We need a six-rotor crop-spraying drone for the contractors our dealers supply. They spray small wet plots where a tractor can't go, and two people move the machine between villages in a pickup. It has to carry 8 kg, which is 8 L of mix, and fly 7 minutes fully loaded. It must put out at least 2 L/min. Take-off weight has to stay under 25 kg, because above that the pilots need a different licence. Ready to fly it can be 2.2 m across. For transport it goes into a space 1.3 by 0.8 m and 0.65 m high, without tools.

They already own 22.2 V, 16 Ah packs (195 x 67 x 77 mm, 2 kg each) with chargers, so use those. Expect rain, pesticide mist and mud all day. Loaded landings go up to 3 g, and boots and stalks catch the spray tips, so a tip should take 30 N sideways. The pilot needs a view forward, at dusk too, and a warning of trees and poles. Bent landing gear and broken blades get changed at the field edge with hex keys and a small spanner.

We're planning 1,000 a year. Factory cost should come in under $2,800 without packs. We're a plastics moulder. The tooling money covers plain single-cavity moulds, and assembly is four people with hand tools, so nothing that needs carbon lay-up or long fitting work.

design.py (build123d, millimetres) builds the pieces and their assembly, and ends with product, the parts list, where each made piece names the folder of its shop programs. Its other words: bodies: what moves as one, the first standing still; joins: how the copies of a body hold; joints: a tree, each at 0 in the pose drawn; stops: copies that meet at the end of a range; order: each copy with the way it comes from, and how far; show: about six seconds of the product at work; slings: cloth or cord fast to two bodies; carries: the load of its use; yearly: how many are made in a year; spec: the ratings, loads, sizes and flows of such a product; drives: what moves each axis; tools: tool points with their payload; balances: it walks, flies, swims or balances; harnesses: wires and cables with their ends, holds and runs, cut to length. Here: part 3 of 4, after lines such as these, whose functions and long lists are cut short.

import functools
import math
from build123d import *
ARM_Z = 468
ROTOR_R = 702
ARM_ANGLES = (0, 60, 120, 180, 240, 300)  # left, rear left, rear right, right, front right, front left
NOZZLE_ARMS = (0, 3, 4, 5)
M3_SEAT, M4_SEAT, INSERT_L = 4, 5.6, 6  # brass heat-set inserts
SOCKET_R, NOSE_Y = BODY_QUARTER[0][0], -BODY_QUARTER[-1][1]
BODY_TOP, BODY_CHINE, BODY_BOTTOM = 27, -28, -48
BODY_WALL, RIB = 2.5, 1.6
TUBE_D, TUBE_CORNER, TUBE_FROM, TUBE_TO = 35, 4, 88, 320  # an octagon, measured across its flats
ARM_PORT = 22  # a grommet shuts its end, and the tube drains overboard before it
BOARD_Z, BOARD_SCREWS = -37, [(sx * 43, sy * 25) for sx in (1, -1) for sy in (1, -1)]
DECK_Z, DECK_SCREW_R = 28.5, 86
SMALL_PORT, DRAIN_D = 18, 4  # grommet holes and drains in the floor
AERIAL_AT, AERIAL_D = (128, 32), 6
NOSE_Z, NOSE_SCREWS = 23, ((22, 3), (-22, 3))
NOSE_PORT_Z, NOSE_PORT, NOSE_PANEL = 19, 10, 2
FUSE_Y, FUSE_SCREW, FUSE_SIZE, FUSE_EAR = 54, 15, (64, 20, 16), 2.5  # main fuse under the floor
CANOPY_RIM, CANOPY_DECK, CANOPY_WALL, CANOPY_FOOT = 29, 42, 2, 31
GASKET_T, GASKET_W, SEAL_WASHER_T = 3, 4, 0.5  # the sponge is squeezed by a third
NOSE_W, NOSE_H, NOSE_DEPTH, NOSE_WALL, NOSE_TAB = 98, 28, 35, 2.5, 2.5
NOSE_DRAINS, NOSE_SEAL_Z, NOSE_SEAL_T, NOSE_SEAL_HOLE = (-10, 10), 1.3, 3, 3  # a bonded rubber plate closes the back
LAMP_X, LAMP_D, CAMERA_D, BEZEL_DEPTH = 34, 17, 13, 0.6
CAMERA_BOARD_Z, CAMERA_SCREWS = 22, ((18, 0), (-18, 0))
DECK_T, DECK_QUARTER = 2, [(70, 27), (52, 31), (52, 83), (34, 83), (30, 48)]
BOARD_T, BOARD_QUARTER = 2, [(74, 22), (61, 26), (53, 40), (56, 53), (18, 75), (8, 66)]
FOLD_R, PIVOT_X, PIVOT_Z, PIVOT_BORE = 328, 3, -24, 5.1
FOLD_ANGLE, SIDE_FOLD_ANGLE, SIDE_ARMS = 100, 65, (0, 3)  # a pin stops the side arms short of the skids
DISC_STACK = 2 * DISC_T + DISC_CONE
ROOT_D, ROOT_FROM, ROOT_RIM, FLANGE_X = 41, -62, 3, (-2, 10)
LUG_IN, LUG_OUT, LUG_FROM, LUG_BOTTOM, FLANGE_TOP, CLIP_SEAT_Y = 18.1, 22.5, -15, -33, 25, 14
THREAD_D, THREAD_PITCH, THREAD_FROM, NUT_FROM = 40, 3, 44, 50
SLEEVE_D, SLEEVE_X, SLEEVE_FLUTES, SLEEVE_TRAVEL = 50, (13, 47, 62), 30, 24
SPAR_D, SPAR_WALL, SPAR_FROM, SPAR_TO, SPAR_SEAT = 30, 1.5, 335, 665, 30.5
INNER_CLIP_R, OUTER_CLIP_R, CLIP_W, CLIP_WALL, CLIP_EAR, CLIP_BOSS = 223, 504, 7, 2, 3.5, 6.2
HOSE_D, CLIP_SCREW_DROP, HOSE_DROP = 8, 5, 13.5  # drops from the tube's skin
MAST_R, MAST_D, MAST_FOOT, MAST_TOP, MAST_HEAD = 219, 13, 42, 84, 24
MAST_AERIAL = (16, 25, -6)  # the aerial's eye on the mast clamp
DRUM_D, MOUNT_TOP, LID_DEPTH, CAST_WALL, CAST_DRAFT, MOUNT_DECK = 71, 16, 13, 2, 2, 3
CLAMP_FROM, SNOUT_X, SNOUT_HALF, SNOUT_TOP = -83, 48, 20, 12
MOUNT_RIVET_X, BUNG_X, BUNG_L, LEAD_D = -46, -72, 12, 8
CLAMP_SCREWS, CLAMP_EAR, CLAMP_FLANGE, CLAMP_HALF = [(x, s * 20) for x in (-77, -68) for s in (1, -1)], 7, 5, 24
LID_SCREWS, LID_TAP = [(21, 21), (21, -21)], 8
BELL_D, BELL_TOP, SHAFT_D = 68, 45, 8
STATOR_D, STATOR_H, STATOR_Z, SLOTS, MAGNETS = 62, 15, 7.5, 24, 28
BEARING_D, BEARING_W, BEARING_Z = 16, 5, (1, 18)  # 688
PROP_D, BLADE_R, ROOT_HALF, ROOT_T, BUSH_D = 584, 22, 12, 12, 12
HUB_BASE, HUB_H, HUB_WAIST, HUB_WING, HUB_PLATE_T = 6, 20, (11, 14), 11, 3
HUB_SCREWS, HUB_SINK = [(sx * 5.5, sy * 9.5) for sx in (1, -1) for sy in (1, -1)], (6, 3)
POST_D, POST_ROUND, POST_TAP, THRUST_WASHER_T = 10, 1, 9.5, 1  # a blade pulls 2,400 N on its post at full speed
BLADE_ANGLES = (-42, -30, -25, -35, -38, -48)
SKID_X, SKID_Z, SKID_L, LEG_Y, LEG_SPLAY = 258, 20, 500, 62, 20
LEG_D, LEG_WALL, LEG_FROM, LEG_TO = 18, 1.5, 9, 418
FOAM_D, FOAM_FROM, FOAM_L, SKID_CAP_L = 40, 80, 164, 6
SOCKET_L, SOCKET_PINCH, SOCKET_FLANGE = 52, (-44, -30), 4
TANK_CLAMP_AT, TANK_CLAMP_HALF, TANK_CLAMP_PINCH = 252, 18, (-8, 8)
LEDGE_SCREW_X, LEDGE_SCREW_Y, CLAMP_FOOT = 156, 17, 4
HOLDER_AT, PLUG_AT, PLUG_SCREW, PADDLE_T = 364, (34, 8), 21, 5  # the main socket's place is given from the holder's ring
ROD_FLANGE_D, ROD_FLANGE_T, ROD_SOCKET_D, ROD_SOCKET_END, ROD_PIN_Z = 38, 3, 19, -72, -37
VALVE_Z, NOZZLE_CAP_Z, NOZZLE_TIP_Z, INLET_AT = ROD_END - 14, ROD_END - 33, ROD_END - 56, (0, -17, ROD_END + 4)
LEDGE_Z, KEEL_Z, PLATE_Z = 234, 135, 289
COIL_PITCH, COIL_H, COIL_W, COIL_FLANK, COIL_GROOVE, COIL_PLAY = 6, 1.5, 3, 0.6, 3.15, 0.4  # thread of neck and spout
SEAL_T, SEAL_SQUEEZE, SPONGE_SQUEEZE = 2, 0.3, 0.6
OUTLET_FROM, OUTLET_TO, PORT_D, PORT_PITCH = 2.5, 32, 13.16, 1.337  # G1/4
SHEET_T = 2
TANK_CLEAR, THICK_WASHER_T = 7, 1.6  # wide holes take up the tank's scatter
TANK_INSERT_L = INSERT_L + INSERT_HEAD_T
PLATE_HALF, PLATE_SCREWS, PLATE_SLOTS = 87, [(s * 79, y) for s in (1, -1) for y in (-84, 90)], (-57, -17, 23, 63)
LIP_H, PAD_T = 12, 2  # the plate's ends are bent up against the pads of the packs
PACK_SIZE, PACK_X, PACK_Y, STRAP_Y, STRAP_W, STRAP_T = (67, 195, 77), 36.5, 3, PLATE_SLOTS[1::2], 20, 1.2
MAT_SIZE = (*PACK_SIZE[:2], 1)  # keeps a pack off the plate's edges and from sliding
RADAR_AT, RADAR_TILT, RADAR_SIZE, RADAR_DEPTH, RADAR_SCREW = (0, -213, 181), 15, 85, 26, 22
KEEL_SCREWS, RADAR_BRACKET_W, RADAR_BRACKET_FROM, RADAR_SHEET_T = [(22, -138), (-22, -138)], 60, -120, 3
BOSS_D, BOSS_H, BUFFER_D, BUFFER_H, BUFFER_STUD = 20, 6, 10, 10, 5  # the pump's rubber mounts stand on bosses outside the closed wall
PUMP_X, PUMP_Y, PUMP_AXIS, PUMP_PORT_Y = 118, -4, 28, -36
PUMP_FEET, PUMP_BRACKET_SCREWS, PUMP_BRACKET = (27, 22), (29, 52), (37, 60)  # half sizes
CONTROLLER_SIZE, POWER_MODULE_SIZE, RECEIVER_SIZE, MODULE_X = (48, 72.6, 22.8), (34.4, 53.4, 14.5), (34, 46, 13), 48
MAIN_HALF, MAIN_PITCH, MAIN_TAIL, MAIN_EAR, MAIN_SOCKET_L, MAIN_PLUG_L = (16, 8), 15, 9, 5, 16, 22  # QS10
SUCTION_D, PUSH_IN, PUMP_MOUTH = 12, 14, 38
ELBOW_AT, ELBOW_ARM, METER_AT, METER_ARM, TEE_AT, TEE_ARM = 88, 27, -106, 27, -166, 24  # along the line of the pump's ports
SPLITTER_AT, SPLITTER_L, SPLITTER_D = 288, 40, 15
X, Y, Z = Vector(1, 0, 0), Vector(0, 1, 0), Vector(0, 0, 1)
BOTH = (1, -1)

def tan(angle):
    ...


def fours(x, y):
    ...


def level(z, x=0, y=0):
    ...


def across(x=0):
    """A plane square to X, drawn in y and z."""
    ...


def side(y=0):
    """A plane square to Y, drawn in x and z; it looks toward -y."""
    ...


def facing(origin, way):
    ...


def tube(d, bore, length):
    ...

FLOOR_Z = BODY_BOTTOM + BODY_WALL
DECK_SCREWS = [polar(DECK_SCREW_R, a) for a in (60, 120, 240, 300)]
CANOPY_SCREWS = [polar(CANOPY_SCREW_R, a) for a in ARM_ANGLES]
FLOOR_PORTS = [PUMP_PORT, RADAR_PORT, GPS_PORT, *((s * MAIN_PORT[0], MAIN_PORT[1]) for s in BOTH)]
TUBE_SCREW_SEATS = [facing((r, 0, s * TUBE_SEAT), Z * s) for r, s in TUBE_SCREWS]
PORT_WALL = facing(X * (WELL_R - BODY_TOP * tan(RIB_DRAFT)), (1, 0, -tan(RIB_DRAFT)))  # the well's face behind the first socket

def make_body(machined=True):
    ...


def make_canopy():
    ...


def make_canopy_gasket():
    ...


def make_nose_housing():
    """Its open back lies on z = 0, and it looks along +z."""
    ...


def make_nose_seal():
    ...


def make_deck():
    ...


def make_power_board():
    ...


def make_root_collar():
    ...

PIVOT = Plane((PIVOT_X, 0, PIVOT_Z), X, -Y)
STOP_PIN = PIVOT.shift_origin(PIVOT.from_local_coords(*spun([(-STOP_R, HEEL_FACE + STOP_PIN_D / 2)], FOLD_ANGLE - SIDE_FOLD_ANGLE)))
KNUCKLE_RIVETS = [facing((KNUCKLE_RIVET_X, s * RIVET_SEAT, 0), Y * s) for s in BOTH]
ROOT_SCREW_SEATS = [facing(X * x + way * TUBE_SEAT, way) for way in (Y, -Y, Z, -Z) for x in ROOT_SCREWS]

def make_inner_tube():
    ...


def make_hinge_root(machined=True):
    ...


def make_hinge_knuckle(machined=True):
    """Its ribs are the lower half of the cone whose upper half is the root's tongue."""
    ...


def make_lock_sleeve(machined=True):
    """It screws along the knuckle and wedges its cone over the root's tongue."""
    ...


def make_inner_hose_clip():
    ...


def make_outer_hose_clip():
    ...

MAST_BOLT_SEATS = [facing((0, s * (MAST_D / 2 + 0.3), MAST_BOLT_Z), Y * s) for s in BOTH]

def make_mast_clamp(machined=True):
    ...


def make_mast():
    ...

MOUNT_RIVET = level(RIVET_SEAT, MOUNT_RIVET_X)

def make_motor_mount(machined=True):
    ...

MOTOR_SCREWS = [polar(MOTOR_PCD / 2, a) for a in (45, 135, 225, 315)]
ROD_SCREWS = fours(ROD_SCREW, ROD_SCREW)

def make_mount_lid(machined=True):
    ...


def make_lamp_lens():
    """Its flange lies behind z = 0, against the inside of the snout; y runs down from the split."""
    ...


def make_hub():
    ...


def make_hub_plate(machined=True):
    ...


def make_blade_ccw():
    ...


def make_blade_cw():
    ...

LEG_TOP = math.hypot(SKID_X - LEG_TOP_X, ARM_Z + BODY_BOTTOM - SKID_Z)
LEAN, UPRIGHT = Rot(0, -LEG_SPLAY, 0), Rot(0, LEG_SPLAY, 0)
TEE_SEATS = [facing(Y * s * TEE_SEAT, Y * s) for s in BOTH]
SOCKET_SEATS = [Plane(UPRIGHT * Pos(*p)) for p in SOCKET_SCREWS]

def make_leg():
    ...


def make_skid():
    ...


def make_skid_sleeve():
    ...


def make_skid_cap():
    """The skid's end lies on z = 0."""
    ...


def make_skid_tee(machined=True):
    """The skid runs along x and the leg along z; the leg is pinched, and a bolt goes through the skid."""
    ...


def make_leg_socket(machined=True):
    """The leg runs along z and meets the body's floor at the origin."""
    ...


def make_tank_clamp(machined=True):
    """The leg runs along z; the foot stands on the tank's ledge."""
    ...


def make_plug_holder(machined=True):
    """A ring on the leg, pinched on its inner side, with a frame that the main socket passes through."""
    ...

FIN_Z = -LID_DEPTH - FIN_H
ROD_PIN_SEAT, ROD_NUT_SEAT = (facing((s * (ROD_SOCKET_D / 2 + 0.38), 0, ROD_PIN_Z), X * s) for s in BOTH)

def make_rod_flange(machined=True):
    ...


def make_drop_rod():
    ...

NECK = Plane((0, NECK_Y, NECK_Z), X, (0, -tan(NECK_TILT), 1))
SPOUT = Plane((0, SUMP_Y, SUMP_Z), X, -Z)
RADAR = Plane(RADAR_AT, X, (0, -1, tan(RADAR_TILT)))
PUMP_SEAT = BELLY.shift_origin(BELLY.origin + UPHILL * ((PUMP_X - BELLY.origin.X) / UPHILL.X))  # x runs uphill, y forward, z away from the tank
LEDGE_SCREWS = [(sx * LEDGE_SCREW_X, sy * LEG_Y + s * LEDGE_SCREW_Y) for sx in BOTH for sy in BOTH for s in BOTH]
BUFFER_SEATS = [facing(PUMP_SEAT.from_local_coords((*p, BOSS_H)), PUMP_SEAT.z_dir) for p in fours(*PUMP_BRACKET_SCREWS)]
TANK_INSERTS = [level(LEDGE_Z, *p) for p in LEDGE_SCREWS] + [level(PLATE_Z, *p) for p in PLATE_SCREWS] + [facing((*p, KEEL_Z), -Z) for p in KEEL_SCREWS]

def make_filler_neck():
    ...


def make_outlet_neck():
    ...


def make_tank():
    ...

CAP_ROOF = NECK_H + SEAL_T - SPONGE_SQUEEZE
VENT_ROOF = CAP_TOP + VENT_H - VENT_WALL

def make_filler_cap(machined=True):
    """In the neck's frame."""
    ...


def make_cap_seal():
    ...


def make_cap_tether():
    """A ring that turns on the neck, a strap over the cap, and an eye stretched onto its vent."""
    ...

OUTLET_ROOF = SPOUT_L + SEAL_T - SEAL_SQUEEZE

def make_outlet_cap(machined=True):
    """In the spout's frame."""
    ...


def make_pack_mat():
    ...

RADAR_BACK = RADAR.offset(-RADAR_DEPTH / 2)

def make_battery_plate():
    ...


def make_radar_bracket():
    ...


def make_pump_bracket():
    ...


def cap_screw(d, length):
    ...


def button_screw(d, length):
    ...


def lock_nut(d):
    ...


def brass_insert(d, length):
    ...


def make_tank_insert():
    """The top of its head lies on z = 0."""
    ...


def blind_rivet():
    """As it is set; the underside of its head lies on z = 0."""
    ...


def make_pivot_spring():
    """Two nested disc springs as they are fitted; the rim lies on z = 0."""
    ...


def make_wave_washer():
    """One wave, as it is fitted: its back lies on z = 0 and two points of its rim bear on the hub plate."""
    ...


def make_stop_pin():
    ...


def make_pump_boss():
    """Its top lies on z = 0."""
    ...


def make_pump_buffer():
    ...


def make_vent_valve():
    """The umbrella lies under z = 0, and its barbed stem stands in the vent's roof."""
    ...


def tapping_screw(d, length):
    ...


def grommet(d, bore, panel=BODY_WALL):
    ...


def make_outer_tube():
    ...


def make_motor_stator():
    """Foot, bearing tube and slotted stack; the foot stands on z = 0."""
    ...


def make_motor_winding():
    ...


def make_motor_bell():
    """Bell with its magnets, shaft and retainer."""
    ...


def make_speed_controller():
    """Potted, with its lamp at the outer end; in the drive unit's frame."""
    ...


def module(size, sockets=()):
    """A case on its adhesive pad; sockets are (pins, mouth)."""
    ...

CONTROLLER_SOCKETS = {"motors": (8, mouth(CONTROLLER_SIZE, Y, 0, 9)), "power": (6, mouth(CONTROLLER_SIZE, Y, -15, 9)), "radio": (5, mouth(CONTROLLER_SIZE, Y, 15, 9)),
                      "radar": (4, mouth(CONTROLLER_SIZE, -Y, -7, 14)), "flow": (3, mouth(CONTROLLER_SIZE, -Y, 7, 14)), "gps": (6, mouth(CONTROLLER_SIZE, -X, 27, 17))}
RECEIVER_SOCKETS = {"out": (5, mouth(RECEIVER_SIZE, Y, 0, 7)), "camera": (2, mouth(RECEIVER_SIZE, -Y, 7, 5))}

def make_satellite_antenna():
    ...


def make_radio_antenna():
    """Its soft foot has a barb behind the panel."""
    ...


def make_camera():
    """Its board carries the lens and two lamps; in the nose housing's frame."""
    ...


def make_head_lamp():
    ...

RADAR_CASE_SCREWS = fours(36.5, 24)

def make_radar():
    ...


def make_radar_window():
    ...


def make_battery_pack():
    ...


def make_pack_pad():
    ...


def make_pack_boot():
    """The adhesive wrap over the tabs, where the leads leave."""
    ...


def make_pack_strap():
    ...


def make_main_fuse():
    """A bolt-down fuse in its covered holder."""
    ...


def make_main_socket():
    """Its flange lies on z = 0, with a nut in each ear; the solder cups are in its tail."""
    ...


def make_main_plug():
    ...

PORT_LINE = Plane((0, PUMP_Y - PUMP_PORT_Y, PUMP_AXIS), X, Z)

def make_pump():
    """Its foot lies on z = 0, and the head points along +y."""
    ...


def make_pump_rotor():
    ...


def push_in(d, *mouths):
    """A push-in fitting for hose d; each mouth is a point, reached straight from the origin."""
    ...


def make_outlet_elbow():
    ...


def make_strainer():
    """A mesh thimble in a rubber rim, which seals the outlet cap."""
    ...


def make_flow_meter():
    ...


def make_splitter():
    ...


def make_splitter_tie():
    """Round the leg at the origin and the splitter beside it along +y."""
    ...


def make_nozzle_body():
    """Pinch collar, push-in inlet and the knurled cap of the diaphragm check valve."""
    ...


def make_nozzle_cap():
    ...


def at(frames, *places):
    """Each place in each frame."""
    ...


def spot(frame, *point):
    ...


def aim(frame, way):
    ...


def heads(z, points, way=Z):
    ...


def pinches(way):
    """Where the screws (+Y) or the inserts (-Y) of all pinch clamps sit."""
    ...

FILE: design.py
WORLD, BODY = Location(), Pos(0, 0, ARM_Z)
ARMS = [BODY * Rot(0, 0, a) for a in ARM_ANGLES]
FOLDS, DRIVES = at(ARMS, Pos(FOLD_R, 0)), at(ARMS, Pos(ROTOR_R, 0))
ROTORS = [drive * Rot(0, 0, blade - a) for drive, blade, a in zip(DRIVES, BLADE_ANGLES, ARM_ANGLES)]
MOTORS = at(DRIVES, level(MOUNT_TOP))
BLADES = at(ROTORS, *(Rot(0, 0, a) * Pos(BLADE_R, 0, BELL_TOP + HUB_BASE + THRUST_WASHER_T + ROOT_T / 2) for a in (0, 180)))
WET_ARMS, WET_DRIVES = [ARMS[k] for k in NOZZLE_ARMS], [DRIVES[k] for k in NOZZLE_ARMS]
NOZZLES = [Pos(drive.position) * Rot(0, 0, a) for drive, a in zip(WET_DRIVES, (180, 0, 180, 0))]  # the valves of the side arms point inboard, to clear the ground in folding
INNER_CLIPS = [arm * Plane((INNER_CLIP_R - 24 * (arm is ARMS[3]), 0, 0), -Z, X).location for arm in WET_ARMS]  # the right one makes room for the mast
OUTER_CLIPS = at(WET_ARMS, Plane((OUTER_CLIP_R, 0, 0), -Z, X))
MAST = ARMS[3] * Pos(MAST_R, 0)
SKIDS = [Rot(0, 0, a) * Pos(SKID_X, 0, SKID_Z) for a in (0, 180)]
LEGS = at(SKIDS, *(Pos(0, s * LEG_Y) * LEAN for s in BOTH))  # left rear, left front, right front, right rear
LEG_SOCKETS, TANK_CLAMPS, TEES = at(LEGS, level(LEG_TOP)), at(LEGS, level(TANK_CLAMP_AT)), at(LEGS, Rot(0, 0, -90))
HOLDERS = at(LEGS[::3], level(HOLDER_AT))
MAIN_SOCKETS = [holder * Plane((PLUG_AT[0], -s * PADDLE_T / 2, PLUG_AT[1]), Z * s, -Y * s).location for holder, s in zip(HOLDERS, BOTH)]  # plus is on top on the left, below on the right
SPLITTER_TIES = [leg * Pos(0, 0, SPLITTER_AT + 7) * Rot(0, 0, a) for leg, a in zip(LEGS[1:3], (180, 0))]
SPLITTERS = at(SPLITTER_TIES, Pos(0, (LEG_D + SPLITTER_D) / 2, -7))
FUSE = BODY * Plane((0, FUSE_Y, BODY_BOTTOM), X, -Z).location
NOSE = BODY * Plane((0, NOSE_Y, NOSE_Z), X, -Y).location

CONTROLLER, POWER_MODULE, RECEIVER = at([BODY], *(level(DECK_Z + DECK_T, x) for x in (0, MODULE_X, -MODULE_X)))
AERIALS = [MAST * Pos(*MAST_AERIAL) * Pos(0, 0, BODY_WALL), BODY * Pos(*AERIAL_AT, FLOOR_Z)]
PUMP = PUMP_SEAT.offset(BOSS_H + BUFFER_H + SHEET_T).location
PORTS = PUMP * PORT_LINE.location
OUTLET = SPOUT.offset(OUTLET_TO).location
WASHER_SEATS = heads(PLATE_Z + SHEET_T, PLATE_SCREWS) + heads(KEEL_Z - RADAR_SHEET_T, KEEL_SCREWS, -Z)
PACKS = [Pos(s * PACK_X, PACK_Y, PLATE_Z + SHEET_T + MAT_SIZE[2]) for s in BOTH]
STUBS = {"Suction stub": (SUCTION_D, PUMP_MOUTH, ELBOW_AT - ELBOW_ARM), "Pressure stub": (HOSE_D, METER_AT + METER_ARM, -PUMP_MOUTH), "Tee stub": (HOSE_D, TEE_AT + TEE_ARM, METER_AT - METER_ARM)}

PLACES = {
    "Body": [BODY],
    "Body insert": at([BODY], *heads(CANOPY_DECK - CANOPY_WALL, CANOPY_SCREWS), *heads(DECK_Z, DECK_SCREWS), *heads(BOARD_Z, BOARD_SCREWS)) + at(LEG_SOCKETS, *(-seat for seat in SOCKET_SEATS)),
    "Arm grommet": at(ARMS, PORT_WALL),
    "Small grommet": at([BODY], *heads(BODY_BOTTOM, FLOOR_PORTS)),
    "Nose grommet": at([BODY], facing((0, NOSE_Y + 0.25, NOSE_PORT_Z), Y)),
    "Main fuse": [FUSE],
    "Fuse screw": at([BODY], *(level(FLOOR_Z, 0, FUSE_Y + s * FUSE_SCREW) for s in BOTH)),
    "Fuse nut": at([FUSE], *(level(FUSE_EAR, 0, s * FUSE_SCREW) for s in BOTH)),
    "Canopy": [BODY],
    "Canopy gasket": at([BODY], level(BODY_TOP)),
    "Canopy washer": at([BODY], *heads(CANOPY_DECK, CANOPY_SCREWS)),
    "Canopy screw": at([BODY], *heads(CANOPY_DECK + SEAL_WASHER_T, CANOPY_SCREWS)),
    "Nose housing": [NOSE],
    "Nose seal": at([NOSE], level(NOSE_SEAL_Z)),
    "Nose screw": at([BODY], *(facing((x, NOSE_Y - NOSE_TAB, z), -Y) for x, z in NOSE_SCREWS)),
    "Nose nut": at([BODY], *(facing((x, NOSE_Y + BODY_WALL, z), Y) for x, z in NOSE_SCREWS)),
    "Camera": [NOSE],
    "Head lamp": at([NOSE], *(Pos(s * LAMP_X, 0) for s in BOTH)),
    "Camera screw": at([NOSE], *heads(CAMERA_BOARD_Z - 1.6, CAMERA_SCREWS, -Z)),
    "Power board": at([BODY], level(BOARD_Z)),
    "Board screw": at([BODY], *heads(BOARD_Z + BOARD_T, BOARD_SCREWS)),
    "Deck": at([BODY], level(DECK_Z)),
    "Deck screw": at([BODY], *heads(DECK_Z + DECK_T, DECK_SCREWS)),
    "Flight controller": [CONTROLLER],
    "Power module": [POWER_MODULE],
    "Receiver": [RECEIVER],
    "Radio antenna": AERIALS,
    "Mast clamp": [MAST],
    "Mast": at([MAST], level(MAST_FOOT)),
    "Mast bolt": at([MAST], MAST_BOLT_SEATS[0]),
    "Mast nut": at([MAST], MAST_BOLT_SEATS[1]),
    "Satellite antenna": at([MAST], level(MAST_TOP)),
    "Inner tube": ARMS,
    "Tube screw": at(ARMS, *TUBE_SCREW_SEATS),
    "Root collar": at(ARMS, across(SOCKET_R - 0.2)),
    "Hinge root": FOLDS,
    "Hinge screw": at(FOLDS, *ROOT_SCREW_SEATS),
    "Hinge insert": at(FOLDS, *(level(FLANGE_TOP, sum(FLANGE_X) / 2, s * CLIP_SEAT_Y) for s in BOTH)),
    "Pivot spring": at(FOLDS, *(facing(PIVOT.origin + Y * s * LUG_OUT, Y * s) for s in BOTH)),
    "Pivot bolt": at(FOLDS, facing(PIVOT.origin + Y * (LUG_OUT + DISC_STACK), Y)),
    "Pivot nut": at(FOLDS, facing(PIVOT.origin - Y * (LUG_OUT + DISC_STACK), -Y)),
    "Stop pin": at([FOLDS[k] for k in SIDE_ARMS], STOP_PIN),
    "Hinge knuckle": FOLDS,
    "Lock sleeve": FOLDS,
    "Outer tube": ARMS,
    "Knuckle rivet": at(FOLDS, *KNUCKLE_RIVETS),
    "Mount rivet": at(DRIVES, MOUNT_RIVET),
    "Tube bung": at(DRIVES, across(BUNG_X)),
    "Motor mount": DRIVES,
    "Mount lid": DRIVES,
    "Clamp screw": at(DRIVES, *heads(-CLAMP_EAR, CLAMP_SCREWS, -Z)),
    "Lid screw": at(DRIVES, *heads(-LID_DEPTH, LID_SCREWS, -Z)),
    "Speed controller": DRIVES,
    "Lamp lens": at(DRIVES, Plane((SNOUT_X - CAST_WALL, 0, 0), -Y, (1, 0, -tan(CAST_DRAFT)))),
    "Motor stator": MOTORS,
    "Motor winding": MOTORS,
    "Motor bearing": at(MOTORS, *(level(z) for z in BEARING_Z)),
    "Motor screw": at(DRIVES, *heads(MOUNT_TOP - MOUNT_DECK, MOTOR_SCREWS, -Z)),
    "Motor bell": at(ROTORS, level(MOUNT_TOP)),
    "Hub": at(ROTORS, level(BELL_TOP)),
    "Hub plate": at(ROTORS, level(BELL_TOP + HUB_H)),
    "Hub screw": at(ROTORS, *heads(BELL_TOP + HUB_BASE - HUB_SINK[1], HUB_SCREWS)),
    "Blade CCW": [p for k, p in enumerate(BLADES) if k // 2 % 2 == 0],
    "Blade CW": [p for k, p in enumerate(BLADES) if k // 2 % 2 == 1],
    "Blade bush": at(BLADES, level(-ROOT_T / 2)),
    "Post washer": at(ROTORS, *(level(BELL_TOP + HUB_H + HUB_PLATE_T, s * BLADE_R) for s in BOTH)),
    "Blade screw": at(ROTORS, *(level(BELL_TOP + HUB_H + HUB_PLATE_T + THICK_WASHER_T, s * BLADE_R) for s in BOTH)),
    "Thrust washer": at(BLADES, level(-ROOT_T / 2 - THRUST_WASHER_T)),
    "Wave washer": at(BLADES, level(ROOT_T / 2 - 0.05)),
    "Leg socket": LEG_SOCKETS,
    "Socket screw": at(LEG_SOCKETS, *((-seat).offset(SOCKET_FLANGE) for seat in SOCKET_SEATS)),
    "Leg": at(LEGS, level(LEG_FROM)),
    "Skid tee": TEES,
    "Skid": at(SKIDS, LEAN * side(SKID_L / 2).location),
    "Skid bolt": at(TEES, TEE_SEATS[0]),
    "Skid nut": at(TEES, TEE_SEATS[1]),
    "Skid sleeve": at(SKIDS, *(facing(Y * s * FOAM_FROM, Y * s) for s in BOTH)),
    "Skid cap": at(SKIDS, *(facing(Y * s * SKID_L / 2, Y * s) for s in BOTH)),
    "Tank clamp": TANK_CLAMPS,
    "Plug holder": HOLDERS,
    "Pinch screw": pinches(Y),
    "Pinch insert": pinches(-Y),
    "Tank": [WORLD],
    "Filler neck": [NECK.location],
    "Outlet neck": [SPOUT.location],
    "Tank insert": at([WORLD], *TANK_INSERTS),
    "Ledge screw": at([WORLD], *heads(LEDGE_Z + CLAMP_FOOT, LEDGE_SCREWS)),
    "Filler cap": [NECK.location],
    "Cap seal": [NECK.offset(CAP_ROOF - SEAL_T).location],
    "Vent valve": [NECK.offset(VENT_ROOF).location],
    "Cap tether": [NECK.location],
    "Strainer": [SPOUT.offset(OUTLET_ROOF - SEAL_T).location],
    "Outlet cap": [SPOUT.location],
    "Outlet elbow": [OUTLET],
    "Battery plate": [Pos(0, 0, PLATE_Z)],
    "Radar bracket": [WORLD],
    "Pump boss": at([WORLD], *BUFFER_SEATS),
    "Pump buffer": at([WORLD], *BUFFER_SEATS),
    "Pump bracket": [PUMP_SEAT.offset(BOSS_H + BUFFER_H).location],
    "Bracket screw": at([WORLD], *(seat.offset(BUFFER_H + SHEET_T) for seat in BUFFER_SEATS)),
    "Tank washer": at([WORLD], *WASHER_SEATS),
    "Tank screw": at([WORLD], *(seat.offset(THICK_WASHER_T) for seat in WASHER_SEATS)),
    "Radar": [RADAR.location],
    "Radar window": [RADAR.location],
    "Radar case screw": at([RADAR.location], *heads(RADAR_DEPTH / 2 - 4, RADAR_CASE_SCREWS)),
    "Radar screw": at([RADAR_BACK.location], *heads(-RADAR_SHEET_T, fours(RADAR_SCREW, RADAR_SCREW), -Z)),
    "Pump": [PUMP],
    "Pump rotor": [PUMP],
    "Pump screw": at([PUMP], *heads(-SHEET_T, fours(*PUMP_FEET), -Z)),
    **{name: at([PORTS], across(start - PUSH_IN)) for name, (d, start, end) in STUBS.items()},
    "Suction elbow": at([PORTS], Pos(ELBOW_AT, 0)),
    "Flow meter": at([PORTS], Pos(METER_AT, 0)),
    "Hose tee": at([PORTS], Pos(TEE_AT, 0)),
    "Splitter": SPLITTERS,
    "Splitter tie": SPLITTER_TIES,
    "Inner hose clip": INNER_CLIPS,
    "Outer hose clip": OUTER_CLIPS,
    "Inner clip screw": at(INNER_CLIPS, facing((TUBE_D / 2 + CLIP_SCREW_DROP, CLIP_EAR, 0), Y)),
    "Outer clip screw": at(OUTER_CLIPS, facing((SPAR_D / 2 + CLIP_SCREW_DROP, CLIP_EAR, 0), Y)),
    "Rod flange": WET_DRIVES,
    "Flange screw": at(WET_DRIVES, *heads(FIN_Z - ROD_FLANGE_T, ROD_SCREWS, -Z)),
    "Drop rod": WET_DRIVES,
    "Rod screw": at(WET_DRIVES, ROD_PIN_SEAT),
    "Rod nut": at(WET_DRIVES, ROD_NUT_SEAT),
    "Nozzle body": NOZZLES,
    "Nozzle cap": NOZZLES,
    "Pack mat": at(PACKS, level(-MAT_SIZE[2])),
    "Battery pack": PACKS,
    "Pack pad": at(PACKS, *(Plane((0, s * PACK_SIZE[1] / 2, PACK_SIZE[2] / 2), X, Y * s) for s in BOTH)),
    "Pack boot": at(PACKS, Pos(0, -62, PACK_SIZE[2])),
    "Pack strap": at(PACKS, *(Pos(0, y - PACK_Y) for y in STRAP_Y)),
    "Main socket": MAIN_SOCKETS,
    "Main socket screw": at(MAIN_SOCKETS, *(facing((s * PLUG_SCREW, 0, -PADDLE_T), -Z) for s in BOTH)),
    "Main plug": at(MAIN_SOCKETS, level(MAIN_SOCKET_L)),
}


def hose_stub(name):
    d, start, end = STUBS[name]
    return tube(d, d * 2 // 3, end - start + 2 * PUSH_IN)


def copies(name, piece):
    return [place * piece for place in PLACES[name]]


if __name__ == "__main__":
    assembly = Compound(children=[
        *copies("Body", make_body()),  # Body
        *copies("Body insert", brass_insert(3, INSERT_L)),  # Body insert
        *copies("Arm grommet", grommet(ARM_PORT, LEAD_D)),  # Arm grommet
        *copies("Small grommet", grommet(SMALL_PORT, SMALL_PORT - 6)),  # Small grommet
        *copies("Nose grommet", grommet(NOSE_PORT, NOSE_PORT - 3, NOSE_PANEL)),  # Nose grommet
        *copies("Main fuse", make_main_fuse()),  # Main fuse
        *copies("Fuse screw", button_screw(3, 10)),  # Fuse screw
        *copies("Fuse nut", lock_nut(3)),  # Fuse nut
        *copies("Canopy", make_canopy()),  # Canopy
        *copies("Canopy gasket", make_canopy_gasket()),  # Canopy gasket
        *copies("Canopy washer", tube(7, 3.2, SEAL_WASHER_T)),  # Canopy washer
        *copies("Canopy screw", button_screw(3, 8)),  # Canopy screw
        *copies("Nose housing", make_nose_housing()),  # Nose housing
        *copies("Nose seal", make_nose_seal()),  # Nose seal
        *copies("Nose screw", cap_screw(3, 10)),  # Nose screw
        *copies("Nose nut", lock_nut(3)),  # Nose nut
        *copies("Camera", make_camera()),  # Camera
        *copies("Head lamp", make_head_lamp()),  # Head lamp
        *copies("Camera screw", tapping_screw(2.9, 9.5)),  # Camera screw
        *copies("Power board", make_power_board()),  # Power board
        *copies("Board screw", button_screw(3, 8)),  # Board screw
        *copies("Deck", make_deck()),  # Deck
        *copies("Deck screw", button_screw(3, 8)),  # Deck screw
        *copies("Flight controller", module(CONTROLLER_SIZE, CONTROLLER_SOCKETS.values())),  # Flight controller
        *copies("Power module", module(POWER_MODULE_SIZE)),  # Power module
        *copies("Receiver", module(RECEIVER_SIZE, RECEIVER_SOCKETS.values())),  # Receiver
        *copies("Radio antenna", make_radio_antenna()),  # Radio antenna
        *copies("Mast clamp", make_mast_clamp()),  # Mast clamp
        *copies("Mast", make_mast()),  # Mast
        *copies("Mast bolt", button_screw(3, 20)),  # Mast bolt
        *copies("Mast nut", lock_nut(3)),  # Mast nut
        *copies("Satellite antenna", make_satellite_antenna()),  # Satellite antenna
        *copies("Inner tube", make_inner_tube()),  # Inner tube
        *copies("Tube screw", button_screw(4, 8)),  # Tube screw
        *copies("Root collar", make_root_collar()),  # Root collar
        *copies("Hinge root", make_hinge_root()),  # Hinge root
        *copies("Hinge screw", button_screw(3, 8)),  # Hinge screw
        *copies("Hinge insert", brass_insert(3, INSERT_L)),  # Hinge insert
        *copies("Pivot bolt", cap_screw(5, 55)),  # Pivot bolt
        *copies("Pivot nut", lock_nut(5)),  # Pivot nut
        *copies("Pivot spring", make_pivot_spring()),  # Pivot spring
        *copies("Stop pin", make_stop_pin()),  # Stop pin
        *copies("Hinge knuckle", make_hinge_knuckle()),  # Hinge knuckle
        *copies("Lock sleeve", make_lock_sleeve()),  # Lock sleeve
        *copies("Outer tube", make_outer_tube()),  # Outer tube
        *copies("Knuckle rivet", blind_rivet()),  # Knuckle rivet
        *copies("Mount rivet", blind_rivet()),  # Mount rivet
        *copies("Tube bung", tube(SPAR_D - 2 * SPAR_WALL + 0.5, LEAD_D, BUNG_L)),  # Tube bung
        *copies("Motor mount", make_motor_mount()),  # Motor mount
        *copies("Mount lid", make_mount_lid()),  # Mount lid
        *copies("Clamp screw", cap_screw(3, 12)),  # Clamp screw
        *copies("Lid screw", cap_screw(3, 20)),  # Lid screw
        *copies("Speed controller", make_speed_controller()),  # Speed controller
        *copies("Lamp lens", make_lamp_lens()),  # Lamp lens
        *copies("Motor stator", make_motor_stator()),  # Motor stator
        *copies("Motor winding", make_motor_winding()),  # Motor winding
        *copies("Motor bearing", tube(BEARING_D, SHAFT_D, BEARING_W)),  # Motor bearing
        *copies("Motor screw", button_screw(4, 8)),  # Motor screw
        *copies("Motor bell", make_motor_bell()),  # Motor bell
        *copies("Hub", make_hub()),  # Hub
        *copies("Hub plate", make_hub_plate()),  # Hub plate
        *copies("Hub screw", cap_screw(3, 8)),  # Hub screw
        *copies("Blade CCW", make_blade_ccw()),  # Blade CCW
        *copies("Blade CW", make_blade_cw()),  # Blade CW
        *copies("Blade bush", tube(BUSH_D, POST_D, ROOT_T)),  # Blade bush
        *copies("Post washer", tube(12, 4.3, THICK_WASHER_T)),  # Post washer
        *copies("Blade screw", button_screw(4, 10)),  # Blade screw
        *copies("Thrust washer", tube(20, POST_D + 2 * POST_ROUND, THRUST_WASHER_T)),  # Thrust washer
        *copies("Wave washer", make_wave_washer()),  # Wave washer
        *copies("Leg socket", make_leg_socket()),  # Leg socket
        *copies("Socket screw", cap_screw(3, 10)),  # Socket screw
        *copies("Leg", make_leg()),  # Leg
        *copies("Skid tee", make_skid_tee()),  # Skid tee
        *copies("Skid", make_skid()),  # Skid
        *copies("Skid bolt", button_screw(3, 30)),  # Skid bolt
        *copies("Skid nut", lock_nut(3)),  # Skid nut
        *copies("Skid sleeve", make_skid_sleeve()),  # Skid sleeve
        *copies("Skid cap", make_skid_cap()),  # Skid cap
        *copies("Tank clamp", make_tank_clamp()),  # Tank clamp
        *copies("Plug holder", make_plug_holder()),  # Plug holder
        *copies("Pinch screw", cap_screw(3, 10)),  # Pinch screw
        *copies("Pinch insert", brass_insert(3, 4)),  # Pinch insert
        *copies("Tank", make_tank()),  # Tank
        *copies("Filler neck", make_filler_neck()),  # Filler neck
        *copies("Outlet neck", make_outlet_neck()),  # Outlet neck
        *copies("Pump boss", make_pump_boss()),  # Pump boss
        *copies("Pump buffer", make_pump_buffer()),  # Pump buffer
        *copies("Bracket screw", button_screw(4, 6)),  # Bracket screw
        *copies("Tank insert", make_tank_insert()),  # Tank insert
        *copies("Ledge screw", button_screw(4, 10)),  # Ledge screw
        *copies("Filler cap", make_filler_cap()),  # Filler cap
        *copies("Cap seal", make_cap_seal()),  # Cap seal
        *copies("Vent valve", make_vent_valve()),  # Vent valve
        *copies("Cap tether", make_cap_tether()),  # Cap tether
        *copies("Strainer", make_strainer()),  # Strainer
        *copies("Outlet cap", make_outlet_cap()),  # Outlet cap
        *copies("Outlet elbow", make_outlet_elbow()),  # Outlet elbow
        *copies("Battery plate", make_battery_plate()),  # Battery plate
        *copies("Radar bracket", make_radar_bracket()),  # Radar bracket
        *copies("Pump bracket", make_pump_bracket()),  # Pump bracket
        *copies("Tank washer", tube(12, 4.3, THICK_WASHER_T)),  # Tank washer
        *copies("Tank screw", button_screw(4, 10)),  # Tank screw
        *copies("Radar", make_radar()),  # Radar
        *copies("Radar window", make_radar_window()),  # Radar window
        *copies("Radar case screw", button_screw(3, 8)),  # Radar case screw
        *copies("Radar screw", button_screw(3, 8)),  # Radar screw
        *copies("Pump", make_pump()),  # Pump
        *copies("Pump rotor", make_pump_rotor()),  # Pump rotor
        *copies("Pump screw", button_screw(4, 8)),  # Pump screw
        *copies("Suction stub", hose_stub("Suction stub")),  # Suction stub
        *copies("Pressure stub", hose_stub("Pressure stub")),  # Pressure stub
        *copies("Tee stub", hose_stub("Tee stub")),  # Tee stub
        *copies("Suction elbow", push_in(SUCTION_D, -X * ELBOW_ARM, Z * ELBOW_ARM)),  # Suction elbow
        *copies("Flow meter", make_flow_meter()),  # Flow meter
        *copies("Hose tee", push_in(HOSE_D, X * TEE_ARM, -Z * TEE_ARM, -Y * TEE_ARM)),  # Hose tee
        *copies("Splitter", make_splitter()),  # Splitter
        *copies("Splitter tie", make_splitter_tie()),  # Splitter tie
        *copies("Inner hose clip", make_inner_hose_clip()),  # Inner hose clip
        *copies("Outer hose clip", make_outer_hose_clip()),  # Outer hose clip
        *copies("Inner clip screw", tapping_screw(2.2, 9.5)),  # Inner clip screw
        *copies("Outer clip screw", tapping_screw(2.2, 9.5)),  # Outer clip screw
        *copies("Rod flange", make_rod_flange()),  # Rod flange
        *copies("Flange screw", button_screw(3, 8)),  # Flange screw
        *copies("Drop rod", make_drop_rod()),  # Drop rod
        *copies("Rod screw", button_screw(3, 25)),  # Rod screw
        *copies("Rod nut", lock_nut(3)),  # Rod nut
        *copies("Nozzle body", make_nozzle_body()),  # Nozzle body
        *copies("Nozzle cap", make_nozzle_cap()),  # Nozzle cap
        *copies("Pack mat", make_pack_mat()),  # Pack mat
        *copies("Battery pack", make_battery_pack()),  # Battery pack
        *copies("Pack pad", make_pack_pad()),  # Pack pad
        *copies("Pack boot", make_pack_boot()),  # Pack boot
        *copies("Pack strap", make_pack_strap()),  # Pack strap
        *copies("Main socket", make_main_socket()),  # Main socket
        *copies("Main socket screw", cap_screw(3, 10)),  # Main socket screw
        *copies("Main plug", make_main_plug()),  # Main plug
    ])


def made(name, material, finish, **more):
    return {name: {"folder": name.lower().replace(" ", "_"), "material": material, "finish": finish, **more}}


def bought(what, material, finish, grams, **more):
    return {"bought": what, "material": material, "finish": finish, "grams": grams, **more}


def threads(d, pitch, length, seats, male=False):
    return [{"male": male, "d": d, "pitch": pitch, "from": list(seat.origin), "to": list(seat.origin - seat.z_dir * length)} for seat in seats]


NYLON, ALLOY, SHEET, CAST, EPDM = "PA6-GF30", "aluminium 6061-T6", "aluminium 5052-H32", "aluminium A380", "rubber EPDM"
BLACK, NATURAL, ANODISED, POWDER = "#1c1d21 plastic", "#e9ebf0 plastic", "#1b1c21 anodised", "#17181c paint"
MOTOR = "brushless outrunner motor 6215, 180 KV, 24 slots, 28 magnets, 44.4 V 2000 W peak, sensorless"
PUMP_UNIT = "diaphragm pump with brushless motor and driver, 48 V 60 W, 3.5 bar, 5 L/min"
RIVET = "blind rivet 3.2 x 8, dome, blackened stainless, grip 3 to 5, 1,900 N in shear"
RADAR_UNIT, CAMERA_UNIT = "obstacle radar 24 GHz, CAN, 5 V 2 W, IP67", "FPV camera module with two LED lamps, 12 V 3 W"
PACK_UNIT, NOZZLE_UNIT = "lithium polymer battery 6S 22.2 V 16 Ah, with balance lead and thermistor", "flat fan spray nozzle 110-015 with check valve, 8 mm push-in inlet and rod clip"
STANDARD = {  # a screw without a lock nut is set with thread lock; those of the canopy, which it would crack, have a patch
    "ISO7380 M3x8 with nylon locking patch": ["Canopy screw"], "ISO7380 M3x8 thread lock": ["Hinge screw", "Board screw", "Deck screw", "Radar screw", "Flange screw"],
    "ISO7380 M4x6 thread lock": ["Bracket screw"], "ISO7380 M4x8 thread lock": ["Motor screw", "Pump screw", "Tube screw"], "ISO7380 M4x10 thread lock": ["Ledge screw", "Tank screw", "Blade screw"],
    "ISO4762 M3x10 thread lock": ["Pinch screw", "Socket screw", "Main socket screw"], "ISO4762 M3x12 thread lock": ["Clamp screw"], "ISO4762 M3x20 thread lock": ["Lid screw"], "ISO4762 M3x8 thread lock": ["Hub screw"],
    "ISO4762 M3x10": ["Nose screw"], "ISO7380 M3x10": ["Fuse screw"], "ISO7380 M3x25": ["Rod screw"], "ISO7380 M3x30": ["Skid bolt"], "ISO7380 M3x20": ["Mast bolt"], "ISO4762 M5x55": ["Pivot bolt"],
    "ISO10511 M3": ["Nose nut", "Fuse nut", "Rod nut", "Skid nut", "Mast nut"], "ISO7040 M5": ["Pivot nut"],
    "TAPPING 2.2x9.5": ["Inner clip screw", "Outer clip screw"], "TAPPING 2.9x9.5": ["Camera screw"],
}
PIECES = {
    **made("Body", NYLON, BLACK),
    **made("Canopy", "ASA", "#0f5fd8 plastic"),
    **made("Canopy gasket", "foam", "black foam"),  # closed-cell EPDM sponge
    **made("Nose housing", NYLON, BLACK),
    **made("Nose seal", EPDM, "black rubber"),
    **made("Power board", "FR4", "green plastic"),
    **made("Deck", "phenolic laminate", BLACK),
    **made("Mast clamp", NYLON, BLACK),
    **made("Mast", ALLOY, ANODISED),
    **made("Inner tube", ALLOY, ANODISED),
    **made("Root collar", EPDM, "black rubber"),
    **made("Hinge root", NYLON, BLACK),
    **made("Hinge knuckle", NYLON, BLACK, threads=threads(THREAD_D, THREAD_PITCH, SLEEVE_X[2] - THREAD_FROM, [across(SLEEVE_X[2])], male=True)),
    **made("Lock sleeve", NYLON, BLACK, threads=threads(THREAD_D, THREAD_PITCH, SLEEVE_X[2] - NUT_FROM, [across(SLEEVE_X[2])])),
    **made("Motor mount", CAST, POWDER),
    **made("Mount lid", CAST, POWDER),
    **made("Lamp lens", "PC", "clear"),
    **made("Hub", "aluminium 7075-T6", ANODISED),
    **made("Hub plate", ALLOY, ANODISED),
    **made("Blade CCW", NYLON, BLACK),
    **made("Blade CW", NYLON, BLACK),
    **made("Leg socket", NYLON, BLACK),
    **made("Leg", "aluminium 7075-T6", ANODISED),
    **made("Skid tee", NYLON, BLACK),
    **made("Skid", ALLOY, ANODISED),
    **made("Skid sleeve", "foam", "#26272d foam"),
    **made("Skid cap", EPDM, "black rubber"),
    **made("Tank clamp", NYLON, BLACK),
    **made("Plug holder", NYLON, BLACK),
    **made("Tank", "HDPE", NATURAL),
    **made("Filler neck", "HDPE", NATURAL),
    **made("Outlet neck", "HDPE", NATURAL),
    **made("Filler cap", "PP", BLACK),
    **made("Cap seal", "foam", "black foam"),  # closed-cell FKM sponge
    **made("Cap tether", EPDM, "black rubber"),
    **made("Outlet cap", "PP", BLACK),
    **made("Battery plate", SHEET, ANODISED),
    **made("Pack mat", EPDM, "black rubber"),
    **made("Radar bracket", SHEET, ANODISED),
    **made("Pump bracket", SHEET, ANODISED),
    **made("Inner hose clip", "PA6", BLACK),
    **made("Outer hose clip", "PA6", BLACK),
    **made("Rod flange", NYLON, BLACK),
    **made("Drop rod", ALLOY, ANODISED),
    **{name: {"bought": size, "finish": "stainless steel"} for size, names in STANDARD.items() for name in names},
    "Body insert": {"bought": "INSERT M3x6"},
    "Hinge insert": {"bought": "INSERT M3x6"},
    "Pinch insert": {"bought": "INSERT M3x4"},
    "Tank insert": bought("headed brass heat-set insert M4 x 7, head 9 x 1, 6.3 over its knurl, for a 5.6 hole", "brass C360", "brass", 1.2, threads=threads(4, 0.7, TANK_INSERT_L, [Plane.XY])),

    "Pump boss": bought("spin-weld boss 20 x 6 with a moulded-in brass nut M4", "HDPE", NATURAL, 1.8, threads=threads(4, 0.7, BUFFER_STUD + 0.3, [Plane.XY])),
    "Pump buffer": bought("rubber buffer 10 x 10, 45 Shore A, with stainless stud M4 x 5 and nut M4, 40 N", EPDM, "black rubber", 2.8, threads=threads(4, 0.7, BUFFER_STUD, [Plane.XY], male=True) + threads(4, 0.7, 4.5, [level(BUFFER_H)])),
    "Knuckle rivet": bought(RIVET, "stainless steel 304", "black oxide", 0.7, set=True),
    "Mount rivet": bought(RIVET, "stainless steel 304", "black oxide", 0.7, set=True),
    "Pivot spring": bought("two nested disc springs 12 x 5.2 x 0.6, DIN EN 16983, free height 1.55, 1,000 N at 1.3", "stainless spring steel 301", "stainless steel", 0.9),
    "Stop pin": bought("heavy slotted spring pin 5 x 45, ISO 8752", "stainless spring steel 301", "black oxide", 4.2),
    "Blade bush": bought("wrapped stainless bush 10 x 12 x 12 with PTFE lining, ISO 3547", "stainless steel 304", "stainless steel", 3),
    "Vent valve": bought("umbrella valve 12.4, for a 2.5 hole in a 2.5 wall, opens at 5 mbar", "rubber FKM", "black rubber", 0.2),
    "Wave washer": bought("curved single-wave spring washer 10.5 x 21 x 0.6, free height 1.4, 60 N at 1", "stainless spring steel 301", "stainless steel", 1.2, flexible=True),
    **{name: bought("thick washer 4.3 x 12 x 1.6, DIN 7349", "stainless steel 304", "stainless steel", 1.2) for name in ("Tank washer", "Post washer")},
    "Canopy washer": {"bought": "NYLON M3"},
    "Thrust washer": bought("nylon washer 12 x 20 x 1", "PA6", NATURAL, 0.2),
    "Arm grommet": bought("slit rubber grommet for a 22 mm hole, 2.5 mm panel, 8 mm cable", EPDM, "black rubber", 2.6),  # it, the bung and the nose's openings are filled with silicone round their leads
    "Tube bung": bought("slit rubber cable bung for a 27 mm bore, 8 mm cable", EPDM, "black rubber", 7.5),
    "Small grommet": bought("rubber grommet for an 18 mm hole, 2.5 mm panel", EPDM, "black rubber", 1),
    "Nose grommet": bought("rubber grommet for a 10 mm hole, 2 mm panel", EPDM, "black rubber", 0.5),
    "Outer tube": bought("roll-wrapped carbon fibre tube 30 x 27 x 330, cut and drilled 3.3", "carbon fibre", "#24252a plastic", 68),
    "Motor stator": bought(MOTOR, "steel", ANODISED, 140, threads=threads(4, 0.7, 5.5, heads(0, MOTOR_SCREWS, -Z))),
    "Motor winding": bought(MOTOR, "copper", "copper", 68),
    "Motor bearing": bought(MOTOR, "steel", "steel", 4),
    "Motor bell": bought(MOTOR, "steel", ANODISED, 125, threads=threads(3, 0.5, 5, heads(BELL_TOP - MOUNT_TOP, HUB_SCREWS))),
    "Speed controller": bought("potted FOC speed controller 12S 80 A with LED lamp", "aluminium", "dark grey plastic", 45),
    "Flight controller": bought("spray drone flight controller, three IMUs, two barometers, 5 V 5 W", "aluminium", "dark grey paint", 87),
    "Power module": bought("power module, 60 V in, 5 V 4 A out, reports the battery's voltage over CAN", "aluminium", "dark grey paint", 41),
    "Receiver": bought("2.4 GHz control, telemetry and video receiver, 5 V 1 W", "ABS", "dark grey plastic", 18),
    "Radio antenna": bought("2.4 GHz whip antenna with coax lead", "TPE", BLACK, 4),
    "Satellite antenna": bought("GNSS antenna with compass, 5 V", "ASA", "white plastic", 45),
    "Camera": bought(CAMERA_UNIT, "FR4", "black plastic", 22),
    "Head lamp": bought(CAMERA_UNIT, "PC", "#f4f1e6 plastic", 2),
    "Radar": bought(RADAR_UNIT, "aluminium", POWDER, 113, threads=threads(3, 0.5, 8, heads(-RADAR_DEPTH / 2, fours(RADAR_SCREW, RADAR_SCREW), -Z))),
    "Radar window": bought(RADAR_UNIT, "ASA", "#9a9ca3 plastic", 8),
    "Radar case screw": bought(RADAR_UNIT, "stainless steel 304", "stainless steel", 0.6),
    "Pump": bought(PUMP_UNIT, "PA6-GF30", BLACK, 300, threads=threads(4, 0.7, 7, heads(0, fours(*PUMP_FEET), -Z))),
    "Pump rotor": bought(PUMP_UNIT, "aluminium", ANODISED, 90),
    "Flow meter": bought("turbine flow meter 0.3 to 6 L/min, 5 V, 8 mm push-in", "acetal", "#e8e8dc plastic", 35),
    "Strainer": bought("50 mesh thimble strainer with FKM sealing rim", "rubber FKM", "grey rubber", 3),
    "Outlet elbow": bought("push-in elbow G1/4, 12 mm tube, 10 bar", "PBT", BLACK, 26, threads=threads(PORT_D, PORT_PITCH, 7, [Plane.XY], male=True)),
    "Suction elbow": bought("push-in union elbow, 12 mm tube, 10 bar", "PBT", BLACK, 20),
    "Hose tee": bought("push-in three-way delta union, 8 mm tube, 10 bar", "PBT", BLACK, 14),
    "Splitter": bought("push-in Y fitting, 8 mm tube, 10 bar", "PBT", BLACK, 14),
    "Splitter tie": bought("releasable cable tie 3.6 x 150, nylon, 180 N", "PA6", BLACK, 0.6, flexible=True),
    **{name: bought(f"PU hose {d}x{d * 2 // 3}, {end - start + 2 * PUSH_IN} long", "polyurethane", "clear", round(d * d * (end - start + 2 * PUSH_IN) / 1800, 1)) for name, (d, start, end) in STUBS.items()},
    "Nozzle body": bought(NOZZLE_UNIT, "acetal", BLACK, 34, threads=threads(14, 1.5, 10, [level(NOZZLE_CAP_Z)], male=True)),
    "Nozzle cap": bought(NOZZLE_UNIT, "acetal", "#0aa578 plastic", 7, threads=threads(14, 1.5, 10, [level(NOZZLE_CAP_Z)])),
    "Battery pack": bought(PACK_UNIT, "lithium polymer", "#5d5e62 plastic", 1980),
    "Pack pad": bought(PACK_UNIT, "foam", "black foam", 1),
    "Pack boot": bought(PACK_UNIT, "PVC", BLACK, 18),
    "Pack strap": bought("hook and loop battery strap 20 x 400", "fabric", "black fabric", 9),
    "Main fuse": bought("time-lag bolt-down fuse 58 V 150 A in a covered holder", "PA6-GF30", BLACK, 32),
    "Main socket": bought("QS10 flanged panel socket, 500 V 180 A, 400 A peak", "PA6", BLACK, 30, threads=threads(3, 0.5, MAIN_EAR, heads(0, [(s * PLUG_SCREW, 0) for s in BOTH], -Z))),
    "Main plug": bought("QS10-S anti-spark plug, 500 V 180 A, 400 A peak", "PA6", "#e8891e plastic", 28),
}


def named(name, share=0, shares=1):
    """The copies of a piece: all, or those of one arm, leg or side."""
    each = len(PLACES[name]) // shares
    return [f"{name}-{share * each + k + 1}" for k in range(each)]


def of_arm(k, *names):
    return [copy for name in names for copy in named(name, k, len(ARMS))]


def of_nozzle(k, *names):
    return [copy for name in names for copy in named(name, NOZZLE_ARMS.index(k), len(NOZZLE_ARMS))] if k in NOZZLE_ARMS else []


def place_of(copy):
    name, _, number = copy.rpartition("-")
    return PLACES[name][int(number) - 1]


def joined(how, firsts, seconds):
    """Joins each of the first copies to its share of the second."""
    return [[copy, seconds[k * len(seconds) // len(firsts)], how] for k, copy in enumerate(firsts)]


def fit(what, way=Z, travel=30, **more):
    """Steps that put copies in along a way given in their own frames, those of one direction together."""
    steps = {}
    for copy in named(what) if isinstance(what, str) else what:
        steps.setdefault(tuple(aim(place_of(copy), way)), []).append(copy)
    return [{"put": put, "from": list(direction), "travel": travel, **more} for direction, put in steps.items()]


def unit(members, way, travel):
    return {"put": members, "from": aim(place_of(members[0]), way), "travel": travel}


def aside(name, steps, way, travel):
    return [{"group": name, "steps": steps}, {"put": ["@" + name], "from": list(way), "travel": travel}]


BLADE_FOLD = (-137.5, 144)  # an anticlockwise blade folds back or forward until it meets the other's root
BLADES_IN = {"a": 90, "b": -90}  # side by side along the arm
UNLOCKED = 360 * SLEEVE_TRAVEL / THREAD_PITCH
CROSSWISE = [(a + 90 - blade) % 360 for a, blade in zip(ARM_ANGLES, BLADE_ANGLES)]  # turns that lay each propeller across its arm
ROTOR_RPM, PUMP_RPM, PEAK_THRUST = 6500, 3500, 117

BODIES, JOINTS, STOPS, MOTOR_DRIVES, DRIVE_STEPS = {"frame": ["Body-1"]}, [], [], [], []
for k, (fold, drive) in enumerate(zip(FOLDS, DRIVES)):
    n = k + 1
    halves = of_arm(k, "Hinge knuckle", "Hinge root")
    folded_at, rests_on = (SIDE_FOLD_ANGLE, f"Stop pin-{SIDE_ARMS.index(k) + 1}") if k in SIDE_ARMS else (FOLD_ANGLE, halves[1])
    BODIES[f"arm {n}"] = (of_arm(k, "Hinge knuckle", "Outer tube", "Knuckle rivet", "Mount rivet", "Tube bung", "Motor mount", "Mount lid", "Clamp screw", "Lid screw", "Speed controller", "Lamp lens", "Motor stator", "Motor winding", "Motor bearing", "Motor screw")
                          + of_nozzle(k, "Outer hose clip", "Outer clip screw", "Rod flange", "Flange screw", "Drop rod", "Rod screw", "Rod nut", "Nozzle body", "Nozzle cap"))
    BODIES[f"sleeve {n}"] = of_arm(k, "Lock sleeve")
    BODIES[f"propeller {n}"] = of_arm(k, "Motor bell", "Hub", "Hub plate", "Hub screw", "Blade screw", "Post washer", "Thrust washer", "Wave washer")
    JOINTS += [
        {"name": f"fold {n}", "type": "hinge", "on": "frame", "moves": f"arm {n}", "at": spot(fold, *PIVOT.origin), "axis": aim(fold, Y), "range": [0, folded_at],
         "after": {f"rotor {n}": CROSSWISE[k], f"lock {n}": UNLOCKED, **{f"blade {n}{letter} fold": angle for letter, angle in BLADES_IN.items()}}, "holds_by": halves},
        {"name": f"lock {n}", "type": "screw", "on": f"arm {n}", "moves": f"sleeve {n}", "at": spot(fold, THREAD_FROM, 0, 0), "axis": aim(fold, X), "pitch": THREAD_PITCH, "range": [0, UNLOCKED], "comes_out": True},  # it leaves its thread after four turns and slides the rest
        {"name": f"rotor {n}", "type": "hinge", "on": f"arm {n}", "moves": f"propeller {n}", "at": spot(drive, 0, 0, MOUNT_TOP + STATOR_Z), "axis": [0, 0, 1]},
    ]
    STOPS += [{"joint": f"fold {n}", "at": 0, "between": halves}, {"joint": f"fold {n}", "at": folded_at, "between": [halves[0], rests_on]}]
    MOTOR_DRIVES.append({"joint": f"rotor {n}", "by": of_arm(k, "Motor stator", "Motor bell"), "rated": 1.5, "peak": 3, "speed": 6 * ROTOR_RPM})
    for blade, bush, washer, letter in zip(named("Blade CW" if k % 2 else "Blade CCW", k // 2, 3), of_arm(k, "Blade bush"), of_arm(k, "Wave washer"), "ab"):
        name = f"blade {n}{letter}"
        BODIES[name] = [blade, bush]
        JOINTS.append({"name": f"{name} fold", "type": "hinge", "on": f"propeller {n}", "moves": name, "at": list(place_of(blade).position), "axis": [0, 0, 1], "range": sorted(a * (-1) ** k for a in BLADE_FOLD), "holds_by": [washer, blade]})
    DRIVE_STEPS += aside(f"motor {n}", [{"put": of_arm(k, "Motor mount")}, unit(of_arm(k, "Motor stator", "Motor winding", "Motor bearing", "Motor bell"), Z, 20), *fit(of_arm(k, "Motor screw"))], Z, 40)
    DRIVE_STEPS += aside(f"lid {n}", [{"put": of_arm(k, "Mount lid")}, *fit(of_arm(k, "Lamp lens"), -Y), *fit(of_arm(k, "Speed controller"))], -Z, 40)
BODIES.update({"pump rotor": ["Pump rotor-1"], "cap": ["Filler cap-1", "Cap seal-1", "Vent valve-1"]})
JOINTS += [
    {"name": "pump", "type": "hinge", "on": "frame", "moves": "pump rotor", "at": spot(PUMP, 0, -10, PUMP_AXIS), "axis": [0, 1, 0]},
    {"name": "filler", "type": "screw", "on": "frame", "moves": "cap", "at": list(NECK.origin), "axis": list(NECK.z_dir), "pitch": COIL_PITCH, "range": [0, 1440], "comes_out": True},
]

JOINS = [
    *joined("press", named("Body insert"), ["Body-1"]),  # all inserts are knurled and set with heat
    *joined("press", named("Tank insert"), ["Tank-1"]),
    *joined("press", named("Hinge insert"), named("Hinge root")),
    *joined("press", named("Pinch insert"), [copy for name in ("Leg socket", "Tank clamp", "Skid tee") for copy in named(name) for _ in BOTH] + named("Plug holder") + named("Mast clamp")),
    *joined("weld", ["Filler neck-1", "Outlet neck-1", *named("Pump boss")], ["Tank-1"]),  # spin welded
    *joined("stake", named("Knuckle rivet"), named("Outer tube")),
    *joined("stake", named("Mount rivet"), named("Outer tube")),
    *joined("press", named("Tube bung"), named("Outer tube")),
    *joined("press", named("Stop pin"), [f"Hinge root-{k + 1}" for k in SIDE_ARMS]),
    *([*members[::-1], "press"] for name, members in BODIES.items() if name.startswith("blade")),
    ["Vent valve-1", "Filler cap-1", "snap"],
    *joined("press", named("Root collar"), named("Inner tube")),
    *joined("press", named("Skid sleeve"), named("Skid")),
    *joined("press", named("Skid cap"), named("Skid")),
    ["Cap seal-1", "Filler cap-1", "press"],
    *joined("press", named("Main plug"), named("Main socket")),  # held by its sprung contacts
    *joined("press", ["Pump-1", "Suction elbow-1", "Pump-1", "Flow meter-1", "Flow meter-1", "Hose tee-1"], [f"{name}-1" for name in STUBS]),  # held by push-in collets
    *joined("snap", named("Radio antenna"), ["Mast clamp-1", "Body-1"]),
    *joined("glue", ["Nose seal-1", "Camera-1", *named("Head lamp")], ["Nose housing-1"]),  # sealant round the plate, the lens and the lamps
    *joined("glue", named("Outer tube"), named("Hinge knuckle")),
    *joined("glue", named("Speed controller"), named("Mount lid")),
    *joined("glue", named("Lamp lens"), named("Mount lid")),
    *joined("glue", ["Flight controller-1", "Power module-1", "Receiver-1"], ["Deck-1"]),  # on pads of foam tape
    *joined("glue", named("Pack mat"), ["Battery plate-1"]),
    *joined("glue", named("Pack pad"), named("Battery pack")),
    *joined("glue", named("Pack boot"), named("Battery pack")),
    ["Satellite antenna-1", "Mast-1", "glue"],
    ["Canopy gasket-1", "Body-1", "glue"],
    *(join for name in ("Leg socket", "Tank clamp", "Skid tee") for join in joined("clamp", named(name), named("Leg"))),  # pinch screws take 0.25 N m
    *joined("clamp", named("Plug holder"), named("Leg")[::3]),
    *joined("clamp", named("Inner hose clip") + ["Mast clamp-1"], [f"Inner tube-{k + 1}" for k in (*NOZZLE_ARMS, 3)]),
    *joined("clamp", named("Outer hose clip"), [f"Outer tube-{k + 1}" for k in NOZZLE_ARMS]),
    *joined("clamp", named("Nozzle body"), named("Drop rod")),
    *joined("tie", named("Pack strap"), named("Battery pack")),  # closed by hook and loop
    *joined("tie", named("Pack strap"), ["Battery plate-1"]),
    *joined("tie", named("Splitter tie") * 2, named("Splitter") + named("Leg")[1:3]),
]

TANK_STEPS = [
    {"put": ["Tank-1"]}, *fit("Filler neck"), *fit("Outlet neck"), *fit("Tank insert", travel=15), *fit("Pump boss"), *fit("Pump buffer"),
    *fit("Strainer"), *fit("Outlet cap", lead=COIL_PITCH, at=list(SPOUT.origin)), *fit("Outlet elbow"),
    *aside("radar", [{"put": ["Radar-1", "Radar window-1", *named("Radar case screw")]}, {"put": ["Radar bracket-1"], "from": list(-RADAR.z_dir), "travel": 30}, *fit("Radar screw", travel=15)], -Z, 100),
    *aside("pump", [{"put": ["Pump-1", "Pump rotor-1"]}, *fit("Pump bracket", -Z), *fit("Pump screw")], PUMP_SEAT.z_dir, 60),
    *fit("Bracket screw", travel=14), *aside("plate", [{"put": ["Battery plate-1"]}, *fit("Pack mat"), {"put": named("Pack strap"), "in_place": "threaded"}], Z, 30), *fit("Tank washer", travel=15), *fit("Tank screw", travel=15),
]
ORDER = [
    {"put": ["Body-1"]}, *fit("Body insert", travel=15), *fit("Arm grommet", -Z), *fit("Small grommet", -Z), *fit("Nose grommet", -Z),
    *fit("Main fuse"), *fit("Fuse screw", travel=20), *fit("Fuse nut", travel=20),
    *fit("Inner tube", X, 100), *fit("Tube screw", travel=40), *fit("Root collar", travel=160), *fit("Inner hose clip", travel=130), *fit("Mast clamp", X, 120),
    *fit("Hinge root", X, 70), *fit("Hinge screw", travel=12), *fit("Hinge insert", travel=12), *fit("Stop pin", travel=50),
    *fit("Hinge knuckle", X, 70), *fit("Pivot spring", travel=10), *fit("Pivot bolt", travel=60), *fit("Pivot nut", travel=15),
    *fit("Outer tube", X, 70), *fit("Knuckle rivet", travel=12), *fit("Tube bung", travel=40), *fit("Lock sleeve", X, 340), *fit("Outer hose clip", travel=180),
    *DRIVE_STEPS, *fit("Mount rivet", travel=12), *fit("Clamp screw"), *fit("Lid screw"),
    *fit("Leg socket", -Z), *fit("Socket screw", travel=14), *fit("Leg", -Z, 60), *fit("Plug holder", -Z, 400), *fit("Tank clamp", -Z, 290), *fit("Skid tee", -Z, 60),
    *fit("Skid", travel=340), *fit("Skid bolt", travel=35), *fit("Skid nut", travel=10), *fit("Skid sleeve", travel=180), *fit("Skid cap"),
    *(unit([copy], Z, 14) for copy in named("Pinch insert") + named("Pinch screw")),
    *aside("tank", TANK_STEPS, -Z, 350), *fit("Ledge screw", travel=14),
    *fit("Suction stub"), *fit("Suction elbow", X), *fit("Pressure stub", -Z), *fit("Flow meter", -X), *fit("Tee stub", -Z), *fit("Hose tee", -X),
    *fit("Splitter", Y), {"put": named("Splitter tie"), "in_place": "tied"}, *fit("Main socket"), *fit("Main socket screw", travel=14),
    *fit("Power board", travel=90), *fit("Board screw"), *fit("Deck"), *fit("Deck screw"), *fit(["Flight controller-1", "Power module-1", "Receiver-1"]),
    *aside("nose", [{"put": ["Nose housing-1"]}, unit(["Camera-1", *named("Head lamp")], -Z, 50), *fit("Camera screw"), *fit("Nose seal", -Z)], -Y, 40), *fit("Nose screw", travel=45), *fit("Nose nut", travel=10),
    *fit("Radio antenna", travel=80), *fit("Mast"), *fit("Mast bolt"), *fit("Mast nut", travel=10), *fit("Satellite antenna"),
    *fit("Rod flange", -Z), *fit("Flange screw", travel=12), *fit("Drop rod", -Z, 60), *fit("Rod screw"), *fit("Rod nut", travel=10), *(unit(of_nozzle(k, "Nozzle body", "Nozzle cap"), -Z, 30) for k in NOZZLE_ARMS),
    *fit("Inner clip screw", travel=12), *fit("Outer clip screw", travel=12),
    *fit("Canopy gasket"), *fit("Canopy", travel=60), *fit("Canopy washer"), *fit("Canopy screw"),
    *fit("Hub"), *fit("Hub screw"), *fit("Thrust washer"), *(step for name, members in BODIES.items() if name.startswith("blade") for step in aside(name, [{"put": members[:1]}, *fit(members[1:])], Z, 30)),
    *fit("Wave washer"), *fit("Hub plate"), *fit("Post washer"), *fit("Blade screw"),
    {"group": "cap", "steps": [{"put": ["Filler cap-1"]}, *fit("Vent valve", -Z, 50), *fit("Cap seal", -Z, 40)]},
    {"put": ["@cap"], "from": list(NECK.z_dir), "travel": 30, "lead": COIL_PITCH, "at": list(NECK.origin)}, *fit("Cap tether", travel=45),  # its ring is stretched over the cap
    *({"put": [copy for name in ("Battery pack", "Pack pad", "Pack boot") for copy in named(name, k, 2)], "path": [[0, 0, LIP_H], [0, 260, 0]]} for k in (0, 1)),  # over the rear lip, into the open straps
    *fit("Main plug", travel=15),
]
